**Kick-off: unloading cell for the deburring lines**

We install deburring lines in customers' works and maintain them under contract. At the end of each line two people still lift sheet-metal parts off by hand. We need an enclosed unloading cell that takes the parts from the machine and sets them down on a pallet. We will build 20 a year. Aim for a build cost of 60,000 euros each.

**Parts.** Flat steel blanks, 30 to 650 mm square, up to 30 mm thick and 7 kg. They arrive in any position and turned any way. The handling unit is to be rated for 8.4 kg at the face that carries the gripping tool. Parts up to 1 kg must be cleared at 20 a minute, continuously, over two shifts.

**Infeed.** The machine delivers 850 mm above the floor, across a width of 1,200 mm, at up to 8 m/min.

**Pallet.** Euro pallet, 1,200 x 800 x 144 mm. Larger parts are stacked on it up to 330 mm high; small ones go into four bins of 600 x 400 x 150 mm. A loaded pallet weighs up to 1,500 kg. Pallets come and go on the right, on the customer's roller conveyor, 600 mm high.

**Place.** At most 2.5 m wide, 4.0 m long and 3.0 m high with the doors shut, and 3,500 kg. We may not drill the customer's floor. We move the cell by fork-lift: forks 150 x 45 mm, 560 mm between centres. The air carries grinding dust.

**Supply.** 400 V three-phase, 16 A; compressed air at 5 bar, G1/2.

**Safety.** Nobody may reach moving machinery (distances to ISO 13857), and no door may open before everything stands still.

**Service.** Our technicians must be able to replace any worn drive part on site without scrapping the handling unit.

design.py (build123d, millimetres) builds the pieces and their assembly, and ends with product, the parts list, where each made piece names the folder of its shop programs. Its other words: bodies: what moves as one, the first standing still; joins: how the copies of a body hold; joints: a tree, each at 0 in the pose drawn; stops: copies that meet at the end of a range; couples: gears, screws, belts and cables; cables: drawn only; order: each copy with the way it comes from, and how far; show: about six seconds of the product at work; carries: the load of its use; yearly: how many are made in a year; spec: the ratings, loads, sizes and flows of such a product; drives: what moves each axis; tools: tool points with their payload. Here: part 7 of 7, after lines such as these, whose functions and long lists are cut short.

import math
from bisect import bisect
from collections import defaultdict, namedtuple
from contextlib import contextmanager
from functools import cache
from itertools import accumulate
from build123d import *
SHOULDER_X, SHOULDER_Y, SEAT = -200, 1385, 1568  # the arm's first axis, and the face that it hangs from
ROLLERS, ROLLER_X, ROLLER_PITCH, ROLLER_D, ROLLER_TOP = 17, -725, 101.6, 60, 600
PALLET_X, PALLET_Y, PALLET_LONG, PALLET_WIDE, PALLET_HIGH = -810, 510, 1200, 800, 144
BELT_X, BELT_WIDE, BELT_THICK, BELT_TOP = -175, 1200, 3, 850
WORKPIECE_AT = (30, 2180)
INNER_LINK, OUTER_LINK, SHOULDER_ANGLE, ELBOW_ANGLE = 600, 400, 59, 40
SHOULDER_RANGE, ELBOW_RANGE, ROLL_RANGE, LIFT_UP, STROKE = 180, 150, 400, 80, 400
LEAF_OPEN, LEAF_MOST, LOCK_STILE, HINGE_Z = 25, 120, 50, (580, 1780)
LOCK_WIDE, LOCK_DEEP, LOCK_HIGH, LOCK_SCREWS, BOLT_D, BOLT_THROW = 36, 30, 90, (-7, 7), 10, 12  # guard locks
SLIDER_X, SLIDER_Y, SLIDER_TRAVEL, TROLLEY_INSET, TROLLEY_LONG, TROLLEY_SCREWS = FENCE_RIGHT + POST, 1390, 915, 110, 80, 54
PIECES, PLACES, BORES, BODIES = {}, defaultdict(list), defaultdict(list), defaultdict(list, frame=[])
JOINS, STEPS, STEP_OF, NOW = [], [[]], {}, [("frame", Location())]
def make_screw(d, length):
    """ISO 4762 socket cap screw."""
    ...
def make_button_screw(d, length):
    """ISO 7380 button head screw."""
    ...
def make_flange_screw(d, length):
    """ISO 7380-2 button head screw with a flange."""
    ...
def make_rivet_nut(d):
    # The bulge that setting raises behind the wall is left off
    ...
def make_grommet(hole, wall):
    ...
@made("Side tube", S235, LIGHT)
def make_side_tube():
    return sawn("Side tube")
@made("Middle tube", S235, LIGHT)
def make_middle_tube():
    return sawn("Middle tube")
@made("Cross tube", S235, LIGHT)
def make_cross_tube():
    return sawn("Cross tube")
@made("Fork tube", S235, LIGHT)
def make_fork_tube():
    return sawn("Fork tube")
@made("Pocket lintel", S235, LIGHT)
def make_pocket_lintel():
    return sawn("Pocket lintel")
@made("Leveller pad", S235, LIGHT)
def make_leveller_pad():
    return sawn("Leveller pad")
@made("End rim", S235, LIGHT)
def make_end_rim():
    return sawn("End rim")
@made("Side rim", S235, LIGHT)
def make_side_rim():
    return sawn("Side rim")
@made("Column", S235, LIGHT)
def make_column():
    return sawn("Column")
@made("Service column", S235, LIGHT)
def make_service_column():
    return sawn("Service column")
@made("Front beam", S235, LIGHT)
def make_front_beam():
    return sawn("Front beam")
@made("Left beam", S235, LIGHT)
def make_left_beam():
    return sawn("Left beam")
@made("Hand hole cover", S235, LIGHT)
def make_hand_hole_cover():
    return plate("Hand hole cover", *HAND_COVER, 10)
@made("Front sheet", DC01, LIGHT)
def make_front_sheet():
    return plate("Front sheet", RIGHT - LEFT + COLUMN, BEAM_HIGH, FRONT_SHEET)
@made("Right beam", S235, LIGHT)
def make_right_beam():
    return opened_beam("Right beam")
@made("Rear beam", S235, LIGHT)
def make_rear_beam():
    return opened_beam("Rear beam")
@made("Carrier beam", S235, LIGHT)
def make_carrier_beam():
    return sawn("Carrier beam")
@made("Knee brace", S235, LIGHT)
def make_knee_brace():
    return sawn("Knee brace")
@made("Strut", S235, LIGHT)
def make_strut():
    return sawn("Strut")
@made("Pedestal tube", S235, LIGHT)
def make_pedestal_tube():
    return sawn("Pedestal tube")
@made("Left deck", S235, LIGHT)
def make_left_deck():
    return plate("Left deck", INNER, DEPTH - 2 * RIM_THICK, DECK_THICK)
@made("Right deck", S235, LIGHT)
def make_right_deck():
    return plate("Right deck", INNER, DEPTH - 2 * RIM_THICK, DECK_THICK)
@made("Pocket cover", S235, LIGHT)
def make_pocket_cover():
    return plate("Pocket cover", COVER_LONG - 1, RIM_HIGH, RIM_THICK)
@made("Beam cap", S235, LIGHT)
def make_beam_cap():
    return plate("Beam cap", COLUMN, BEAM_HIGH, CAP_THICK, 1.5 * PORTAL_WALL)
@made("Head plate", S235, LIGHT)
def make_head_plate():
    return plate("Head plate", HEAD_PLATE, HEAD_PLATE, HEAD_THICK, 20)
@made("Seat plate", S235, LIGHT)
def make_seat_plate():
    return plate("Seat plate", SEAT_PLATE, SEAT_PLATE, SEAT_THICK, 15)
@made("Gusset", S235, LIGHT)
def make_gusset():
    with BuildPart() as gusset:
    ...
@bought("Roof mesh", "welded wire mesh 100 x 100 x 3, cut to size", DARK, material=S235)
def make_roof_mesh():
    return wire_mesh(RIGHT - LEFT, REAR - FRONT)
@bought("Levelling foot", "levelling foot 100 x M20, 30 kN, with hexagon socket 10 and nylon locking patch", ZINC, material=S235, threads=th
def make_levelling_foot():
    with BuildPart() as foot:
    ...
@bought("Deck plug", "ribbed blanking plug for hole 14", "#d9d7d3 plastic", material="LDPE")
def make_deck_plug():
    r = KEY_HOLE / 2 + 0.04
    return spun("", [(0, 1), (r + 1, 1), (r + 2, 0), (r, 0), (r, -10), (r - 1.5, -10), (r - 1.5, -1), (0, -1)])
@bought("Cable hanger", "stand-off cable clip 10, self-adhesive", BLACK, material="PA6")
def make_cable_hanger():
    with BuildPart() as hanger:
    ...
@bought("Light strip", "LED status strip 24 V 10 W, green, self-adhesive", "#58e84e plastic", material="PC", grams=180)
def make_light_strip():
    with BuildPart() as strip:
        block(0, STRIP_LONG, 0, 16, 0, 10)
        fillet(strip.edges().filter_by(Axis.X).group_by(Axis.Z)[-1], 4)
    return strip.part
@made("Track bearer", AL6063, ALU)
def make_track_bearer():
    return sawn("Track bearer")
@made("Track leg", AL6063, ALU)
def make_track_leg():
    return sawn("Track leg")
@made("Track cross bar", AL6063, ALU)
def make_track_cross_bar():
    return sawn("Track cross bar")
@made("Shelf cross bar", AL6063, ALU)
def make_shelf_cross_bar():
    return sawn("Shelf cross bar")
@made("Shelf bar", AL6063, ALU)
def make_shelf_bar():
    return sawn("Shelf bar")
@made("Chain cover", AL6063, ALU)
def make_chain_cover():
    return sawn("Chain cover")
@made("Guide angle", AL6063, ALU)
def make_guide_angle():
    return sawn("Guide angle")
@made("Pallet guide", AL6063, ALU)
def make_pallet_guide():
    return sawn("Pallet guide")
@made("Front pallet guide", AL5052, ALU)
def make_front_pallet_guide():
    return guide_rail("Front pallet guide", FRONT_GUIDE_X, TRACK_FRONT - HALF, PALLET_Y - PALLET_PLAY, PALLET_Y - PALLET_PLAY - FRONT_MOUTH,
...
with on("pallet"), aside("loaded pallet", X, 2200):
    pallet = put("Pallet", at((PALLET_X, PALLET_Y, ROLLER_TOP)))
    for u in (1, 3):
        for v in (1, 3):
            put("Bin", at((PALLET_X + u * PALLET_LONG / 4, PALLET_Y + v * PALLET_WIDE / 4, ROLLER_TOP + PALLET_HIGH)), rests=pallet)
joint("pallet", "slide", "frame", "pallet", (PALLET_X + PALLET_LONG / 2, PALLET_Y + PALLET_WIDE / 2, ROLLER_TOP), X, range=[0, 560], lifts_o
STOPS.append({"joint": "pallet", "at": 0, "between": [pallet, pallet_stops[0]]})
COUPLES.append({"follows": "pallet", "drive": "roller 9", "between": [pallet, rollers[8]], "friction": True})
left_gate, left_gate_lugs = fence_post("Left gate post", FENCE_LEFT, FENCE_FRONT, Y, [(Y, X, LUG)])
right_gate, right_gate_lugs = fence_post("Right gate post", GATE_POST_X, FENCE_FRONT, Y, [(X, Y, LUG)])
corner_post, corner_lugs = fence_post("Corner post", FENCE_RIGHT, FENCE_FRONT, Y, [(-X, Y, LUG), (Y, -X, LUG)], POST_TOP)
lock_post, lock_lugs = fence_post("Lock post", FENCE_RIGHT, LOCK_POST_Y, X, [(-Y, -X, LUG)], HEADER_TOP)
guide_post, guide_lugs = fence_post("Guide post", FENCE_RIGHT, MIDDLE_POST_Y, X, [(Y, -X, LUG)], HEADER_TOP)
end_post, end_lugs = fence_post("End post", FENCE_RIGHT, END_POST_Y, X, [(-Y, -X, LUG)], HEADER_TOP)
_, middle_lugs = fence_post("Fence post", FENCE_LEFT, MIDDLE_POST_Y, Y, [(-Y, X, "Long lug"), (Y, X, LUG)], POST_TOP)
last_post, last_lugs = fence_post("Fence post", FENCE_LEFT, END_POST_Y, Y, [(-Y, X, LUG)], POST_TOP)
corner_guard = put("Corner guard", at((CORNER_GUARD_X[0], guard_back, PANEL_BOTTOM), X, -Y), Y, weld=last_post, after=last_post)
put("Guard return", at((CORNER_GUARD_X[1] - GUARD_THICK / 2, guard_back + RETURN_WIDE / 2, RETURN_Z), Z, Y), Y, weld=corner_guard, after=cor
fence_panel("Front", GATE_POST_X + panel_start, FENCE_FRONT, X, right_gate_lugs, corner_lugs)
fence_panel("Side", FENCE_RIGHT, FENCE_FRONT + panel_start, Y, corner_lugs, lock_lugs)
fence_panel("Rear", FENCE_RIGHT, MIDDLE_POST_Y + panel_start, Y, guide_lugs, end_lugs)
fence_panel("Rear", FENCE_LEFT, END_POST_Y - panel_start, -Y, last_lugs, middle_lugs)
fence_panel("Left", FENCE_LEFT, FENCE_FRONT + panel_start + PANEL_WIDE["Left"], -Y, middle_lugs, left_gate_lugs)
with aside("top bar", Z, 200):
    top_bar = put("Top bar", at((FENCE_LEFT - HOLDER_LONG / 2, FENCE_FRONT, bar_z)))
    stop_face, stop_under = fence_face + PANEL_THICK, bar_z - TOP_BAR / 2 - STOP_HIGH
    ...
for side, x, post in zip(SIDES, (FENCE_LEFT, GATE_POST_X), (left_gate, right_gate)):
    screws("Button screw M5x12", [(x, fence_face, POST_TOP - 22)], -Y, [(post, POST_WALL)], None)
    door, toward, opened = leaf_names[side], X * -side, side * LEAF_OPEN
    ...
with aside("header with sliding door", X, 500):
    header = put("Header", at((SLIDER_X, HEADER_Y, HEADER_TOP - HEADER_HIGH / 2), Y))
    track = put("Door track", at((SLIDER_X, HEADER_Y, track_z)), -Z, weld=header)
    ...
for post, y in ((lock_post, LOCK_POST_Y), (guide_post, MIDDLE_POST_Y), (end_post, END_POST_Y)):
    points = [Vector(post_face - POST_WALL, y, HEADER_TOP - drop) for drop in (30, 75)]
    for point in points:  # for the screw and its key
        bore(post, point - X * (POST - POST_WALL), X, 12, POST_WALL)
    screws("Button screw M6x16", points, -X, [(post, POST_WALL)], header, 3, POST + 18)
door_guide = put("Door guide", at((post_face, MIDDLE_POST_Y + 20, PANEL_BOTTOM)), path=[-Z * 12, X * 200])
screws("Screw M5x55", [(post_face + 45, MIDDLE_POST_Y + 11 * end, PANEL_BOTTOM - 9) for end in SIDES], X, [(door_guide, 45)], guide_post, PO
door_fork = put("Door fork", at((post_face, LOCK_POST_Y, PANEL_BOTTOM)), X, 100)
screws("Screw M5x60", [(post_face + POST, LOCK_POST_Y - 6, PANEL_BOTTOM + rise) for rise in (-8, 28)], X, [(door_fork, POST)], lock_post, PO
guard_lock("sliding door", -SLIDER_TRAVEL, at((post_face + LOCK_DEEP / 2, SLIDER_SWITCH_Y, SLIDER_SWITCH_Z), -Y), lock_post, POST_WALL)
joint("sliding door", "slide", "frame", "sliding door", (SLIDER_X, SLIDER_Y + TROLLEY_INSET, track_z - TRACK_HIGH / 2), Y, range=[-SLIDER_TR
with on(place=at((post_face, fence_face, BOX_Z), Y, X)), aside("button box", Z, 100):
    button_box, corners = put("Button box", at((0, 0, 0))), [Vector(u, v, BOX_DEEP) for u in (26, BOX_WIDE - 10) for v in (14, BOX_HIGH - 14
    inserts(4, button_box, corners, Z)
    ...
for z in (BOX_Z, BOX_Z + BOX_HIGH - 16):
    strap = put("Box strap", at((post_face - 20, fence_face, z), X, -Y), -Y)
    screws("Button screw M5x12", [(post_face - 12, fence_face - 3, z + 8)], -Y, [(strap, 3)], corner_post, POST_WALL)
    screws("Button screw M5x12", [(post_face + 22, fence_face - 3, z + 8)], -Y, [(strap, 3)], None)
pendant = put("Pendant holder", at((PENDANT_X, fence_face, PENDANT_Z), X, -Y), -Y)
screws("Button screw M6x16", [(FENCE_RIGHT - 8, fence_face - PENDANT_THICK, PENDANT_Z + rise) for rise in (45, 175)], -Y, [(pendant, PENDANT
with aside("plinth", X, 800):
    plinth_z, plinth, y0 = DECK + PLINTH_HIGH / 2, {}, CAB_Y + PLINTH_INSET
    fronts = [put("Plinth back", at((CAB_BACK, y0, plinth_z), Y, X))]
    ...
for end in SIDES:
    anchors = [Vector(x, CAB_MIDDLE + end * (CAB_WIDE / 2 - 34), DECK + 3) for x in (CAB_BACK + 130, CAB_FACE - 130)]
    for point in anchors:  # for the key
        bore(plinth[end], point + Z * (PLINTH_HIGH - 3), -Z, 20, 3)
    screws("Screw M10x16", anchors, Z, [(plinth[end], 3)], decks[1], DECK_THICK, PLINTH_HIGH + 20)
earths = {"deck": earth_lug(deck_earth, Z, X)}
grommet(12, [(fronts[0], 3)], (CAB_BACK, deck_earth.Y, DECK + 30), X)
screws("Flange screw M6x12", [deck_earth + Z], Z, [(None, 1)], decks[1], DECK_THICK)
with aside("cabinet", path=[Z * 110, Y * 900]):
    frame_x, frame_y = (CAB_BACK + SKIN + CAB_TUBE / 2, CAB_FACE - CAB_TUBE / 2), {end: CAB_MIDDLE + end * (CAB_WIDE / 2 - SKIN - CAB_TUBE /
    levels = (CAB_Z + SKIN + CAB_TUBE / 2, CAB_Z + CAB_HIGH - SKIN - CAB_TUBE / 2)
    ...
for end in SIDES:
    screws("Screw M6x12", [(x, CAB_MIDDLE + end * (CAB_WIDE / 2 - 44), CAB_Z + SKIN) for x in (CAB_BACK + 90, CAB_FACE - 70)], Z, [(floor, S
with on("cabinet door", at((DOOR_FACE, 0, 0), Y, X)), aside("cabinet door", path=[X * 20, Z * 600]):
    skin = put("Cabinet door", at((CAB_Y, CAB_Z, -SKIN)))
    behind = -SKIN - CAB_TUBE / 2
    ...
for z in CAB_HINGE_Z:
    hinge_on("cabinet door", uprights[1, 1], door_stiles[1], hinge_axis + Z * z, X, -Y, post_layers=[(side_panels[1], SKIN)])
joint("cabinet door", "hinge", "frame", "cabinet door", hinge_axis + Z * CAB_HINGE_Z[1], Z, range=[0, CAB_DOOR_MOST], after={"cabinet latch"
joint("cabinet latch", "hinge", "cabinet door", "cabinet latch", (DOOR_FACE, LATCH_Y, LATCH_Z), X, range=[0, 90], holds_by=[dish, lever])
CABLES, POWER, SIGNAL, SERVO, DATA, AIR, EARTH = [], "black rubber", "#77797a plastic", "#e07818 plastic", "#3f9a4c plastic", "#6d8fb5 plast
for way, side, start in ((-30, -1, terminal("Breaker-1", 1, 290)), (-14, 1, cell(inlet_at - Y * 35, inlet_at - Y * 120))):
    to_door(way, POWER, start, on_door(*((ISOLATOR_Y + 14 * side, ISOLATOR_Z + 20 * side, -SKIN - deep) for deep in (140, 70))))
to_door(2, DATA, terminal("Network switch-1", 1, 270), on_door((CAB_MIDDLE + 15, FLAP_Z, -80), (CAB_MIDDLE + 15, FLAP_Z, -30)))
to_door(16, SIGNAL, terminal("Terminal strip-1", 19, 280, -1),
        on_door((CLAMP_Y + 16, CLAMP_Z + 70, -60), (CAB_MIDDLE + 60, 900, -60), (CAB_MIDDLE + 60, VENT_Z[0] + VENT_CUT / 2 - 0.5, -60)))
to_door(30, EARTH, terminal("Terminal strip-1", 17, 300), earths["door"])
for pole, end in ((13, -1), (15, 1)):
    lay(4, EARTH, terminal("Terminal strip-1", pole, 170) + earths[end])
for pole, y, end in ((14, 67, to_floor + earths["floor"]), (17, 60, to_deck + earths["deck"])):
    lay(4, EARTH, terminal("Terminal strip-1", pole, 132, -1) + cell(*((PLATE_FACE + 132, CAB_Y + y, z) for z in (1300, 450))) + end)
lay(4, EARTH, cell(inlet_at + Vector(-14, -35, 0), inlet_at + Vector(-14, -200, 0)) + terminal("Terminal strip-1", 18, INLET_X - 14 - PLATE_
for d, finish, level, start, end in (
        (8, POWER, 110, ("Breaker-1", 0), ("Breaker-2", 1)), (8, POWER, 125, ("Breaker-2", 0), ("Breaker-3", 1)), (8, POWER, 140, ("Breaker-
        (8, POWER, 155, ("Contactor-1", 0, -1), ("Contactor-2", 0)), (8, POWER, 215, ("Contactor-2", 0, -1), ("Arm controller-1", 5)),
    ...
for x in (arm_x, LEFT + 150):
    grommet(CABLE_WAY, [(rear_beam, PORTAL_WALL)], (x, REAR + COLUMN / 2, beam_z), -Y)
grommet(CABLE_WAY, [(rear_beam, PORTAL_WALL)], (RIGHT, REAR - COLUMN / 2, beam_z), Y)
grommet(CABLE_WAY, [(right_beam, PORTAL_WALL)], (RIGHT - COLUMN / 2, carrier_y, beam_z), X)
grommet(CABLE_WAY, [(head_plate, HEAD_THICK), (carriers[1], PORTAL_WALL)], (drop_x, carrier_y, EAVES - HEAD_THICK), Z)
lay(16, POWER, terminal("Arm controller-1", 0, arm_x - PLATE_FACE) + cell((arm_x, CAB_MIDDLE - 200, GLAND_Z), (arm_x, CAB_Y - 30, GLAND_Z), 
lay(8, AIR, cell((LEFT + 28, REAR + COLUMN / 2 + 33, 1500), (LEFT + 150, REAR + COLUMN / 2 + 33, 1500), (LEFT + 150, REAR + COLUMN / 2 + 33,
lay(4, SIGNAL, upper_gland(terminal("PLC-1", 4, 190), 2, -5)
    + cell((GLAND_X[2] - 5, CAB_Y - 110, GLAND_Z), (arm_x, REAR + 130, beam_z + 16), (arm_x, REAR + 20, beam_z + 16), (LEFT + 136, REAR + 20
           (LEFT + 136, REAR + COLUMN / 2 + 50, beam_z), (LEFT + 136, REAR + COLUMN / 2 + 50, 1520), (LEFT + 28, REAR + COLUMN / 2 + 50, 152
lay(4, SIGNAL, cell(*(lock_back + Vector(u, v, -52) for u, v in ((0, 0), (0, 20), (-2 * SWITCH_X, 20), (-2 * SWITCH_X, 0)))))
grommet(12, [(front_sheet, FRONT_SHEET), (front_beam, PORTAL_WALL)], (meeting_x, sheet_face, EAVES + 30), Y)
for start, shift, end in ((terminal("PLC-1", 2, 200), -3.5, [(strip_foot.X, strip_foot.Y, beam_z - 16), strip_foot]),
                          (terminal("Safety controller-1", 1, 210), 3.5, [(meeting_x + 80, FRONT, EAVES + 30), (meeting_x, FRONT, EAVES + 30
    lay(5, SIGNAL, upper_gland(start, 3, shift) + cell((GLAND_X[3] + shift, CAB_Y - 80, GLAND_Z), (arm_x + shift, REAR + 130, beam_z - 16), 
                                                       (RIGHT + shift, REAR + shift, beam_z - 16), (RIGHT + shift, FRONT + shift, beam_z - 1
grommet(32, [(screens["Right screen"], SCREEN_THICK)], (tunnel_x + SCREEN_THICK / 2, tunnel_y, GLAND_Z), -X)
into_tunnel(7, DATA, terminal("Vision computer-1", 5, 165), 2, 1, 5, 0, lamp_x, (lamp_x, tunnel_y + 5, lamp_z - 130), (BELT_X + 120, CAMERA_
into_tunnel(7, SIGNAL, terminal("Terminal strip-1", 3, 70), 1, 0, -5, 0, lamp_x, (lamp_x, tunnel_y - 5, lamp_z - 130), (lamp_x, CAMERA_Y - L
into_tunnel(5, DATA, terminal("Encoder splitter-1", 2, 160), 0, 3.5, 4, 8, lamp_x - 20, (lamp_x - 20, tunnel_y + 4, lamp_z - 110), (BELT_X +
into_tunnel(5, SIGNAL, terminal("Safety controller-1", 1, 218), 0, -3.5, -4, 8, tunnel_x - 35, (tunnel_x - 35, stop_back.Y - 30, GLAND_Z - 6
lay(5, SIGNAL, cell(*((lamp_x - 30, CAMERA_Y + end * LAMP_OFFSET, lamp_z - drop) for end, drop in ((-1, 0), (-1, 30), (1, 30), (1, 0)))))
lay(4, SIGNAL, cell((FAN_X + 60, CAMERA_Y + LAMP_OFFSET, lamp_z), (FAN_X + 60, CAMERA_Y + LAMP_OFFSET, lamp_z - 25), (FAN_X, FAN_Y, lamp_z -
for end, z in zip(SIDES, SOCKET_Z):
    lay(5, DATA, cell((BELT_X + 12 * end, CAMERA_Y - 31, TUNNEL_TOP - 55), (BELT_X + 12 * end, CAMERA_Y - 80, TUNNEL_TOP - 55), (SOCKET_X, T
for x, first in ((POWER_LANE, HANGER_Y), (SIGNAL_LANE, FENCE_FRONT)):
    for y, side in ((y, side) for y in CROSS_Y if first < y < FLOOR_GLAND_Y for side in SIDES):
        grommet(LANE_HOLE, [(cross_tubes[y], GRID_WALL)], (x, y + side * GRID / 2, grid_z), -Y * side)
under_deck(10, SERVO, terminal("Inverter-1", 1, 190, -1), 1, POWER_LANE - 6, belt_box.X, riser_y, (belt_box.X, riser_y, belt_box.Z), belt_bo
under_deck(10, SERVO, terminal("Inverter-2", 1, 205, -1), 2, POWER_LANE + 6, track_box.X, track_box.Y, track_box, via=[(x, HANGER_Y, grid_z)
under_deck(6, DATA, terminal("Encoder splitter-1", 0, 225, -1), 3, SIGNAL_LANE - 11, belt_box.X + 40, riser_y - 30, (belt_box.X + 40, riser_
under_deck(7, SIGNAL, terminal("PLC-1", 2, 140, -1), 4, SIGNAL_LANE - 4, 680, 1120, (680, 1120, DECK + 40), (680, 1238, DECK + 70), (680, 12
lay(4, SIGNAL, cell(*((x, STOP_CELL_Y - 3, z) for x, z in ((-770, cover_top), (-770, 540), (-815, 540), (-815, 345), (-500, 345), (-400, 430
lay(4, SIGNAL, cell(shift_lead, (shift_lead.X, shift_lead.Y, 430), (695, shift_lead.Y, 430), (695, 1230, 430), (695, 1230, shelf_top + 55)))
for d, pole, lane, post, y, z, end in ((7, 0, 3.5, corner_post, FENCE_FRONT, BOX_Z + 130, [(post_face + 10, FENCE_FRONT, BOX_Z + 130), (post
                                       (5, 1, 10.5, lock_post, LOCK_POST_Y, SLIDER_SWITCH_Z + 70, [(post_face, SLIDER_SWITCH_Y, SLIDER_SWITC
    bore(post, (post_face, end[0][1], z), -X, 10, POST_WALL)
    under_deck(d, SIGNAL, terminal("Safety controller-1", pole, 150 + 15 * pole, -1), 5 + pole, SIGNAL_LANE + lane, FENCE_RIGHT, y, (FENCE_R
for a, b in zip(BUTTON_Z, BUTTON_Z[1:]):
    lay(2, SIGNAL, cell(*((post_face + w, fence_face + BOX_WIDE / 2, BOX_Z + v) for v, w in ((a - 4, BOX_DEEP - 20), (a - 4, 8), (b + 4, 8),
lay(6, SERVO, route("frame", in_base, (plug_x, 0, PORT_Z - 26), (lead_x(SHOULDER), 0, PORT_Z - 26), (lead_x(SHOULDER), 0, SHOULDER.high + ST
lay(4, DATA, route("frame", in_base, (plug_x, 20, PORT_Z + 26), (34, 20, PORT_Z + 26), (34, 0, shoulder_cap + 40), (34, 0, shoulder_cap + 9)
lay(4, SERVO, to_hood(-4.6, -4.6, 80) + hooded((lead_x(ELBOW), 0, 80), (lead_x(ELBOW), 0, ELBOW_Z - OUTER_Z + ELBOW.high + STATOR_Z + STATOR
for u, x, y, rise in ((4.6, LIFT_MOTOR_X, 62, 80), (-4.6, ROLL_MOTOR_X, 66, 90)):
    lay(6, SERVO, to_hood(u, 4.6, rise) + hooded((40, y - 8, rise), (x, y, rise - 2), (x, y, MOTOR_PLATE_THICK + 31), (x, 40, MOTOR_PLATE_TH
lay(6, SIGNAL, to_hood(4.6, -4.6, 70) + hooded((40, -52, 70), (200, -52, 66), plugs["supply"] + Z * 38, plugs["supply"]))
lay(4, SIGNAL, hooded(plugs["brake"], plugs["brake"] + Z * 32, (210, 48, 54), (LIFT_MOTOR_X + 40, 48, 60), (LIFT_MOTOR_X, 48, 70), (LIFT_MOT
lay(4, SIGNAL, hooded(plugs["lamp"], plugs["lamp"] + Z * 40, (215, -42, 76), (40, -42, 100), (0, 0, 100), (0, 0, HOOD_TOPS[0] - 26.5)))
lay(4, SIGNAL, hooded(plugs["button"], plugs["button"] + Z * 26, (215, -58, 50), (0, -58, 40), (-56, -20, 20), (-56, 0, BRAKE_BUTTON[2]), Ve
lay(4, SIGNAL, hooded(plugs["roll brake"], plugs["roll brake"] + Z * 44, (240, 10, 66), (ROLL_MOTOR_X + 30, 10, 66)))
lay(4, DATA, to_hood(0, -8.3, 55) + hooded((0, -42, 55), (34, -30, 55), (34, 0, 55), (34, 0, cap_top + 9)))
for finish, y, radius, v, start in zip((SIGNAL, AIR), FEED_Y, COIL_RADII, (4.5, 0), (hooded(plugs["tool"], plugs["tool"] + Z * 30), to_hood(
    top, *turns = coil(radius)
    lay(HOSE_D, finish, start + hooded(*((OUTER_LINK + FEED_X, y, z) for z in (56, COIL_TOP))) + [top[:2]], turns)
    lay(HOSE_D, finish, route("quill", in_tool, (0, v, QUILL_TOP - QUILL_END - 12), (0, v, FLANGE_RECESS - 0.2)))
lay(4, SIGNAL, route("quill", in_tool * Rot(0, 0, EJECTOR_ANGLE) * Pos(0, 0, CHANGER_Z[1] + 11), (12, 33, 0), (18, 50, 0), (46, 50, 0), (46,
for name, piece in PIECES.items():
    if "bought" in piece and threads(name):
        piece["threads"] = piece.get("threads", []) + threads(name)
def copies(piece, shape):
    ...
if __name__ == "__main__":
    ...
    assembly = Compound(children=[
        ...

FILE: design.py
        *copies("Rack pin", make_rack_pin()),  # Rack pin
        *copies("Short stem", make_short_stem()),  # Short stem
        *copies("Large cup", make_large_cup()),  # Large cup
        *copies("Fine cup", make_fine_cup()),  # Fine cup
        *copies("Medium cup", make_medium_cup()),  # Medium cup
        *copies("Air unit", make_air_unit()),  # Air unit
        *copies("Screw M6x12", make_screw(6, 12)),  # Screw M6x12
        *copies("Pallet", make_pallet()),  # Pallet
        *copies("Bin", make_bin()),  # Bin
        *copies("Post foot", make_post_foot()),  # Post foot
        *copies("Left gate post", make_left_gate_post()),  # Left gate post
        *copies("Panel lug", make_panel_lug()),  # Panel lug
        *copies("Right gate post", make_right_gate_post()),  # Right gate post
        *copies("Corner post", make_corner_post()),  # Corner post
        *copies("Post cap", make_post_cap()),  # Post cap
        *copies("Lock post", make_lock_post()),  # Lock post
        *copies("Guide post", make_guide_post()),  # Guide post
        *copies("End post", make_end_post()),  # End post
        *copies("Fence post", make_fence_post()),  # Fence post
        *copies("Long lug", make_long_lug()),  # Long lug
        *copies("Corner guard", make_corner_guard()),  # Corner guard
        *copies("Guard return", make_guard_return()),  # Guard return
        *copies("Panel stile", make_panel_stile()),  # Panel stile
        *copies("Front rail", make_front_rail()),  # Front rail
        *copies("Front mesh", make_front_mesh()),  # Front mesh
        *copies("Flange screw M6x16", make_flange_screw(6, 16)),  # Flange screw M6x16
        *copies("Side rail", make_side_rail()),  # Side rail
        *copies("Side mesh", make_side_mesh()),  # Side mesh
        *copies("Rear rail", make_rear_rail()),  # Rear rail
        *copies("Rear mesh", make_rear_mesh()),  # Rear mesh
        *copies("Left rail", make_left_rail()),  # Left rail
        *copies("Left mesh", make_left_mesh()),  # Left mesh
        *copies("Top bar", make_top_bar()),  # Top bar
        *copies("Door stop", make_door_stop()),  # Door stop
        *copies("Bar holder", make_bar_holder()),  # Bar holder
        *copies("Button screw M6x70", make_button_screw(6, 70)),  # Button screw M6x70
        *copies("Nut", make_nut()),  # Nut
        *copies("Door magnet", make_door_magnet()),  # Door magnet
        *copies("Door switch", make_door_switch()),  # Door switch
        *copies("Lock bolt", make_lock_bolt()),  # Lock bolt
        *copies("Screw M4x40", make_screw(4, 40)),  # Screw M4x40
        *copies("Button screw M5x12", make_button_screw(5, 12)),  # Button screw M5x12
        *copies("Hinge stile", make_hinge_stile()),  # Hinge stile
        *copies("Leaf rail", make_leaf_rail()),  # Leaf rail
        *copies("Closing stile", make_closing_stile()),  # Closing stile
        *copies("Leaf mesh", make_leaf_mesh()),  # Leaf mesh
        *copies("Leaf tag", make_leaf_tag()),  # Leaf tag
        *copies("Fixed hinge leaf", make_fixed_hinge_leaf()),  # Fixed hinge leaf
        *copies("Moving hinge leaf", make_moving_hinge_leaf()),  # Moving hinge leaf
        *copies("Rivet nut M5", make_rivet_nut(5)),  # Rivet nut M5
        *copies("Button screw M5x16", make_button_screw(5, 16)),  # Button screw M5x16
        *copies("Door stile", make_door_stile()),  # Door stile
        *copies("Stile spacer", make_stile_spacer()),  # Stile spacer
        *copies("Lock stile", make_lock_stile()),  # Lock stile
        *copies("Header", make_header()),  # Header
        *copies("Door track", make_door_track()),  # Door track
        *copies("Fascia", make_fascia()),  # Fascia
        *copies("Track stop", make_track_stop()),  # Track stop
        *copies("Button screw M6x40", make_button_screw(6, 40)),  # Button screw M6x40
        *copies("Handle stile", make_handle_stile()),  # Handle stile
        *copies("Slider rail", make_slider_rail()),  # Slider rail
        *copies("Hanger rail", make_hanger_rail()),  # Hanger rail
        *copies("Slider sheet", make_slider_sheet()),  # Slider sheet
        *copies("Trolley", make_trolley()),  # Trolley
        *copies("Lock plate", make_lock_plate()),  # Lock plate
        *copies("Slider tag", make_slider_tag()),  # Slider tag
        *copies("Header cap", make_header_cap()),  # Header cap
        *copies("Door guide", make_door_guide()),  # Door guide
        *copies("Screw M5x55", make_screw(5, 55)),  # Screw M5x55
        *copies("Door fork", make_door_fork()),  # Door fork
        *copies("Screw M5x60", make_screw(5, 60)),  # Screw M5x60
        *copies("Button box", make_button_box()),  # Button box
        *copies("Button plate", make_button_plate()),  # Button plate
        *copies("Reset button", make_reset_button()),  # Reset button
        *copies("Key switch", make_key_switch()),  # Key switch
        *copies("Box strap", make_box_strap()),  # Box strap
        *copies("Pendant holder", make_pendant_holder()),  # Pendant holder
        *copies("Plinth back", make_plinth_back()),  # Plinth back
        *copies("Plinth side", make_plinth_side()),  # Plinth side
        *copies("Plinth front", make_plinth_front()),  # Plinth front
        *copies("Plinth corner", make_plinth_corner()),  # Plinth corner
        *copies("Screw M10x16", make_screw(10, 16)),  # Screw M10x16
        *copies("Earth lug", make_earth_lug()),  # Earth lug
        *copies("Grommet 12x3", make_grommet(12, 3)),  # Grommet 12x3
        *copies("Flange screw M6x12", make_flange_screw(6, 12)),  # Flange screw M6x12
        *copies("Cabinet floor", make_cabinet_floor()),  # Cabinet floor
        *copies("Back upright", make_back_upright()),  # Back upright
        *copies("Latch upright", make_latch_upright()),  # Latch upright
        *copies("Hinge upright", make_hinge_upright()),  # Hinge upright
        *copies("Depth rail", make_depth_rail()),  # Depth rail
        *copies("Width rail", make_width_rail()),  # Width rail
        *copies("Cabinet roof", make_cabinet_roof()),  # Cabinet roof
        *copies("Cabinet back", make_cabinet_back()),  # Cabinet back
        *copies("Gland plate", make_gland_plate()),  # Gland plate
        *copies("Fine gland", make_fine_gland()),  # Fine gland
        *copies("Fine gland nut", make_fine_gland_nut()),  # Fine gland nut
        *copies("Small gland", make_small_gland()),  # Small gland
        *copies("Small gland nut", make_small_gland_nut()),  # Small gland nut
        *copies("Screw M5x12", make_screw(5, 12)),  # Screw M5x12
        *copies("Earth stud", make_earth_stud()),  # Earth stud
        *copies("Earth nut", make_earth_nut()),  # Earth nut
        *copies("Mounting plate", make_mounting_plate()),  # Mounting plate
        *copies("Arm controller", make_arm_controller()),  # Arm controller
        *copies("Vision computer", make_vision_computer()),  # Vision computer
        *copies("Inverter", make_inverter()),  # Inverter
        *copies("DIN rail", make_din_rail()),  # DIN rail
        *copies("Power supply", make_power_supply()),  # Power supply
        *copies("Safety controller", make_safety_controller()),  # Safety controller
        *copies("PLC", make_plc()),  # PLC
        *copies("Network switch", make_network_switch()),  # Network switch
        *copies("Encoder splitter", make_encoder_splitter()),  # Encoder splitter
        *copies("Breaker", make_breaker()),  # Breaker
        *copies("Contactor", make_contactor()),  # Contactor
        *copies("Terminal strip", make_terminal_strip()),  # Terminal strip
        *copies("Gland side", make_gland_side()),  # Gland side
        *copies("Gland", make_gland()),  # Gland
        *copies("Gland nut", make_gland_nut()),  # Gland nut
        *copies("Cabinet guard", make_cabinet_guard()),  # Cabinet guard
        *copies("Hinge side", make_hinge_side()),  # Hinge side
        *copies("Mains inlet", make_mains_inlet()),  # Mains inlet
        *copies("Cable clamp", make_cable_clamp()),  # Cable clamp
        *copies("Cabinet door", make_cabinet_door()),  # Cabinet door
        *copies("Cabinet door stile", make_cabinet_door_stile()),  # Cabinet door stile
        *copies("Cabinet hinge stile", make_cabinet_hinge_stile()),  # Cabinet hinge stile
        *copies("Cabinet door rail", make_cabinet_door_rail()),  # Cabinet door rail
        *copies("Door gasket", make_door_gasket()),  # Door gasket
        *copies("Filter fan", make_filter_fan()),  # Filter fan
        *copies("Screw M4x10", make_screw(4, 10)),  # Screw M4x10
        *copies("Outlet filter", make_outlet_filter()),  # Outlet filter
        *copies("Service frame", make_service_frame()),  # Service frame
        *copies("Service flap", make_service_flap()),  # Service flap
        *copies("Main switch", make_main_switch()),  # Main switch
        *copies("Switch handle", make_switch_handle()),  # Switch handle
        *copies("Button screw M4x20", make_button_screw(4, 20)),  # Button screw M4x20
        *copies("Handle dish", make_handle_dish()),  # Handle dish
        *copies("Handle lever", make_handle_lever()),  # Handle lever
        *copies("Latch tongue", make_latch_tongue()),  # Latch tongue
        *copies("Flange screw M5x10", make_flange_screw(5, 10)),  # Flange screw M5x10
        *copies("Grommet 50x8", make_grommet(50, 8)),  # Grommet 50x8
        *copies("Grommet 50x28", make_grommet(50, 28)),  # Grommet 50x28
        *copies("Grommet 12x10", make_grommet(12, 10)),  # Grommet 12x10
        *copies("Grommet 32x3", make_grommet(32, 3)),  # Grommet 32x3
        *copies("Grommet 40x6", make_grommet(40, 6)),  # Grommet 40x6
        *copies("Grommet 22x15", make_grommet(22, 15)),  # Grommet 22x15
    ])

def reach(x, y):
    x, y = x - SHOULDER_X, y - SHOULDER_Y
    elbow = math.acos((x * x + y * y - INNER_LINK ** 2 - OUTER_LINK ** 2) / (2 * INNER_LINK * OUTER_LINK))
    shoulder = math.atan2(y, x) - math.atan2(OUTER_LINK * math.sin(elbow), INNER_LINK + OUTER_LINK * math.cos(elbow))
    return {"shoulder": round(math.degrees(shoulder) - SHOULDER_ANGLE, 1), "elbow": round(math.degrees(elbow) - ELBOW_ANGLE, 1)}


pick, place = BELT_TOP + 3.5 - TOOL_POINT[2], ROLLER_TOP + PALLET_HIGH + 8 - TOOL_POINT[2]
product = {
    "name": "Enclosed pallet unloading cell with SCARA arm",
    "yearly": 20,
    "pieces": PIECES, "bodies": BODIES, "joins": JOINS, "joints": JOINTS, "couples": COUPLES, "stops": STOPS, "drives": DRIVES, "order": STEPS[0],
    # The arm's rating, at the changer's face. The cups of 15, 26, 40 and 80 hold 11, 33, 78 and 340 N and take parts to 0.3, 0.6, 1.5 and 8 kg; the controller fits the acceleration to cup and part
    "tools": [{"on": changer, "at": CHANGER_POINT, "payload_kg": 8.4}],
    "carries": [{"on": rollers[:11], "newtons": 15000}],
    # 400 V, 16 A from the CEE inlet, through the main switch, to three breakers C10; deck, cabinet frame, both sides and door each have their own earth wire:
    #   breaker 1, two safety contactors in series, the arm controller's power stage (3 kW); its four amplifiers feed the shoulder (1400 W) and elbow (800 W) stators and the lift (400 W)
    #   and roll (200 W) servos through the arm cable and connector; the servos' encoders answer over their motor cables, the two joint encoders over BiSS in shielded pairs of their own
    #   breaker 2, two inverters with safe torque off, each commanded by the PLC's fieldbus: belt motor (0.25 kW) and track motor (0.37 kW), under the deck
    #   breaker 3, power supply
    # 24 V, 20 A from the power supply over 2.5 mm2 to fused terminals, 15.3 A in all, never switched: safety controller with three guard locks (0.75 A), PLC, network switch, vision computer (4 A),
    #   the arm controller's logic (4.2 A), encoder splitter, filter fan (0.8 A), line lamps (3.3 A), roof fan
    #   vision computer: camera and its two service sockets; PLC: light strip, the air unit's pressure switch
    #   encoder splitter: the belt motor's encoder in; the belt's inverter, the camera's line trigger and the arm controller's belt tracking out
    #   safety controller: two stop buttons, reset button, key switch and three guard locks in; both contactor coils, each inverter's torque off, the arm controller's stop and the locks' release out
    #   a stop or a request to enter brakes all axes under power (safe stop 1); then the contactors drop, and only then do the locks open. Who goes in takes the key along
    #   with the sliding door open, the key switch and the held reset button run the track alone
    # 24 V, 2 A from the arm controller's logic supply to the link board: lift and roll brakes (0.4 and 0.3 A, with the release button), ejector valve and vacuum switch,
    #   the changer's unlock valve and lock sensor, status lamp
    # Air, 5 bar: air unit, arm connector, both guide tubes, the quill's bore, changer head, ejector; its vacuum goes back through head, plate and stem to the cup
    "cables": CABLES,
    "show": [{"move": {"left door": -LEAF_OPEN, "right door": -LEAF_OPEN, "sliding door": -SLIDER_TRAVEL}, "seconds": 0.8},
             {"move": {"left door bolt": BOLT_THROW, "right door bolt": BOLT_THROW, "sliding door bolt": BOLT_THROW}, "seconds": 0.2},
             {"move": {"belt": 120, "lift": LIFT_UP, "roll": -60, **reach(*WORKPIECE_AT)}, "seconds": 0.7},
             {"move": {"lift": pick}, "seconds": 0.3},
             {"move": {"lift": LIFT_UP}, "seconds": 0.3},
             {"move": {"belt": 300, "roll": 120, **reach(PALLET_X + 0.75 * PALLET_LONG, PALLET_Y + 0.25 * PALLET_WIDE)}, "seconds": 1.1},
             {"move": {"lift": place}, "seconds": 0.4},
             {"move": {"lift": LIFT_UP}, "seconds": 0.4},
             {"move": {"belt": 480, "shoulder": 0, "elbow": 0, "roll": 0}, "seconds": 1.1},
             {"move": {"lift": 0}, "seconds": 0.2},
             {"move": {"sliding door bolt": 0}, "seconds": 0.2},
             {"move": {"sliding door": 0}, "seconds": 0.6},
             {"move": {"track": 620}, "seconds": 1.5}],
    "spec": {"grams": 3_040_000, "volts": 400, "watts": 6000, "mates": [["Air unit-1", "G1/2"]]},
}
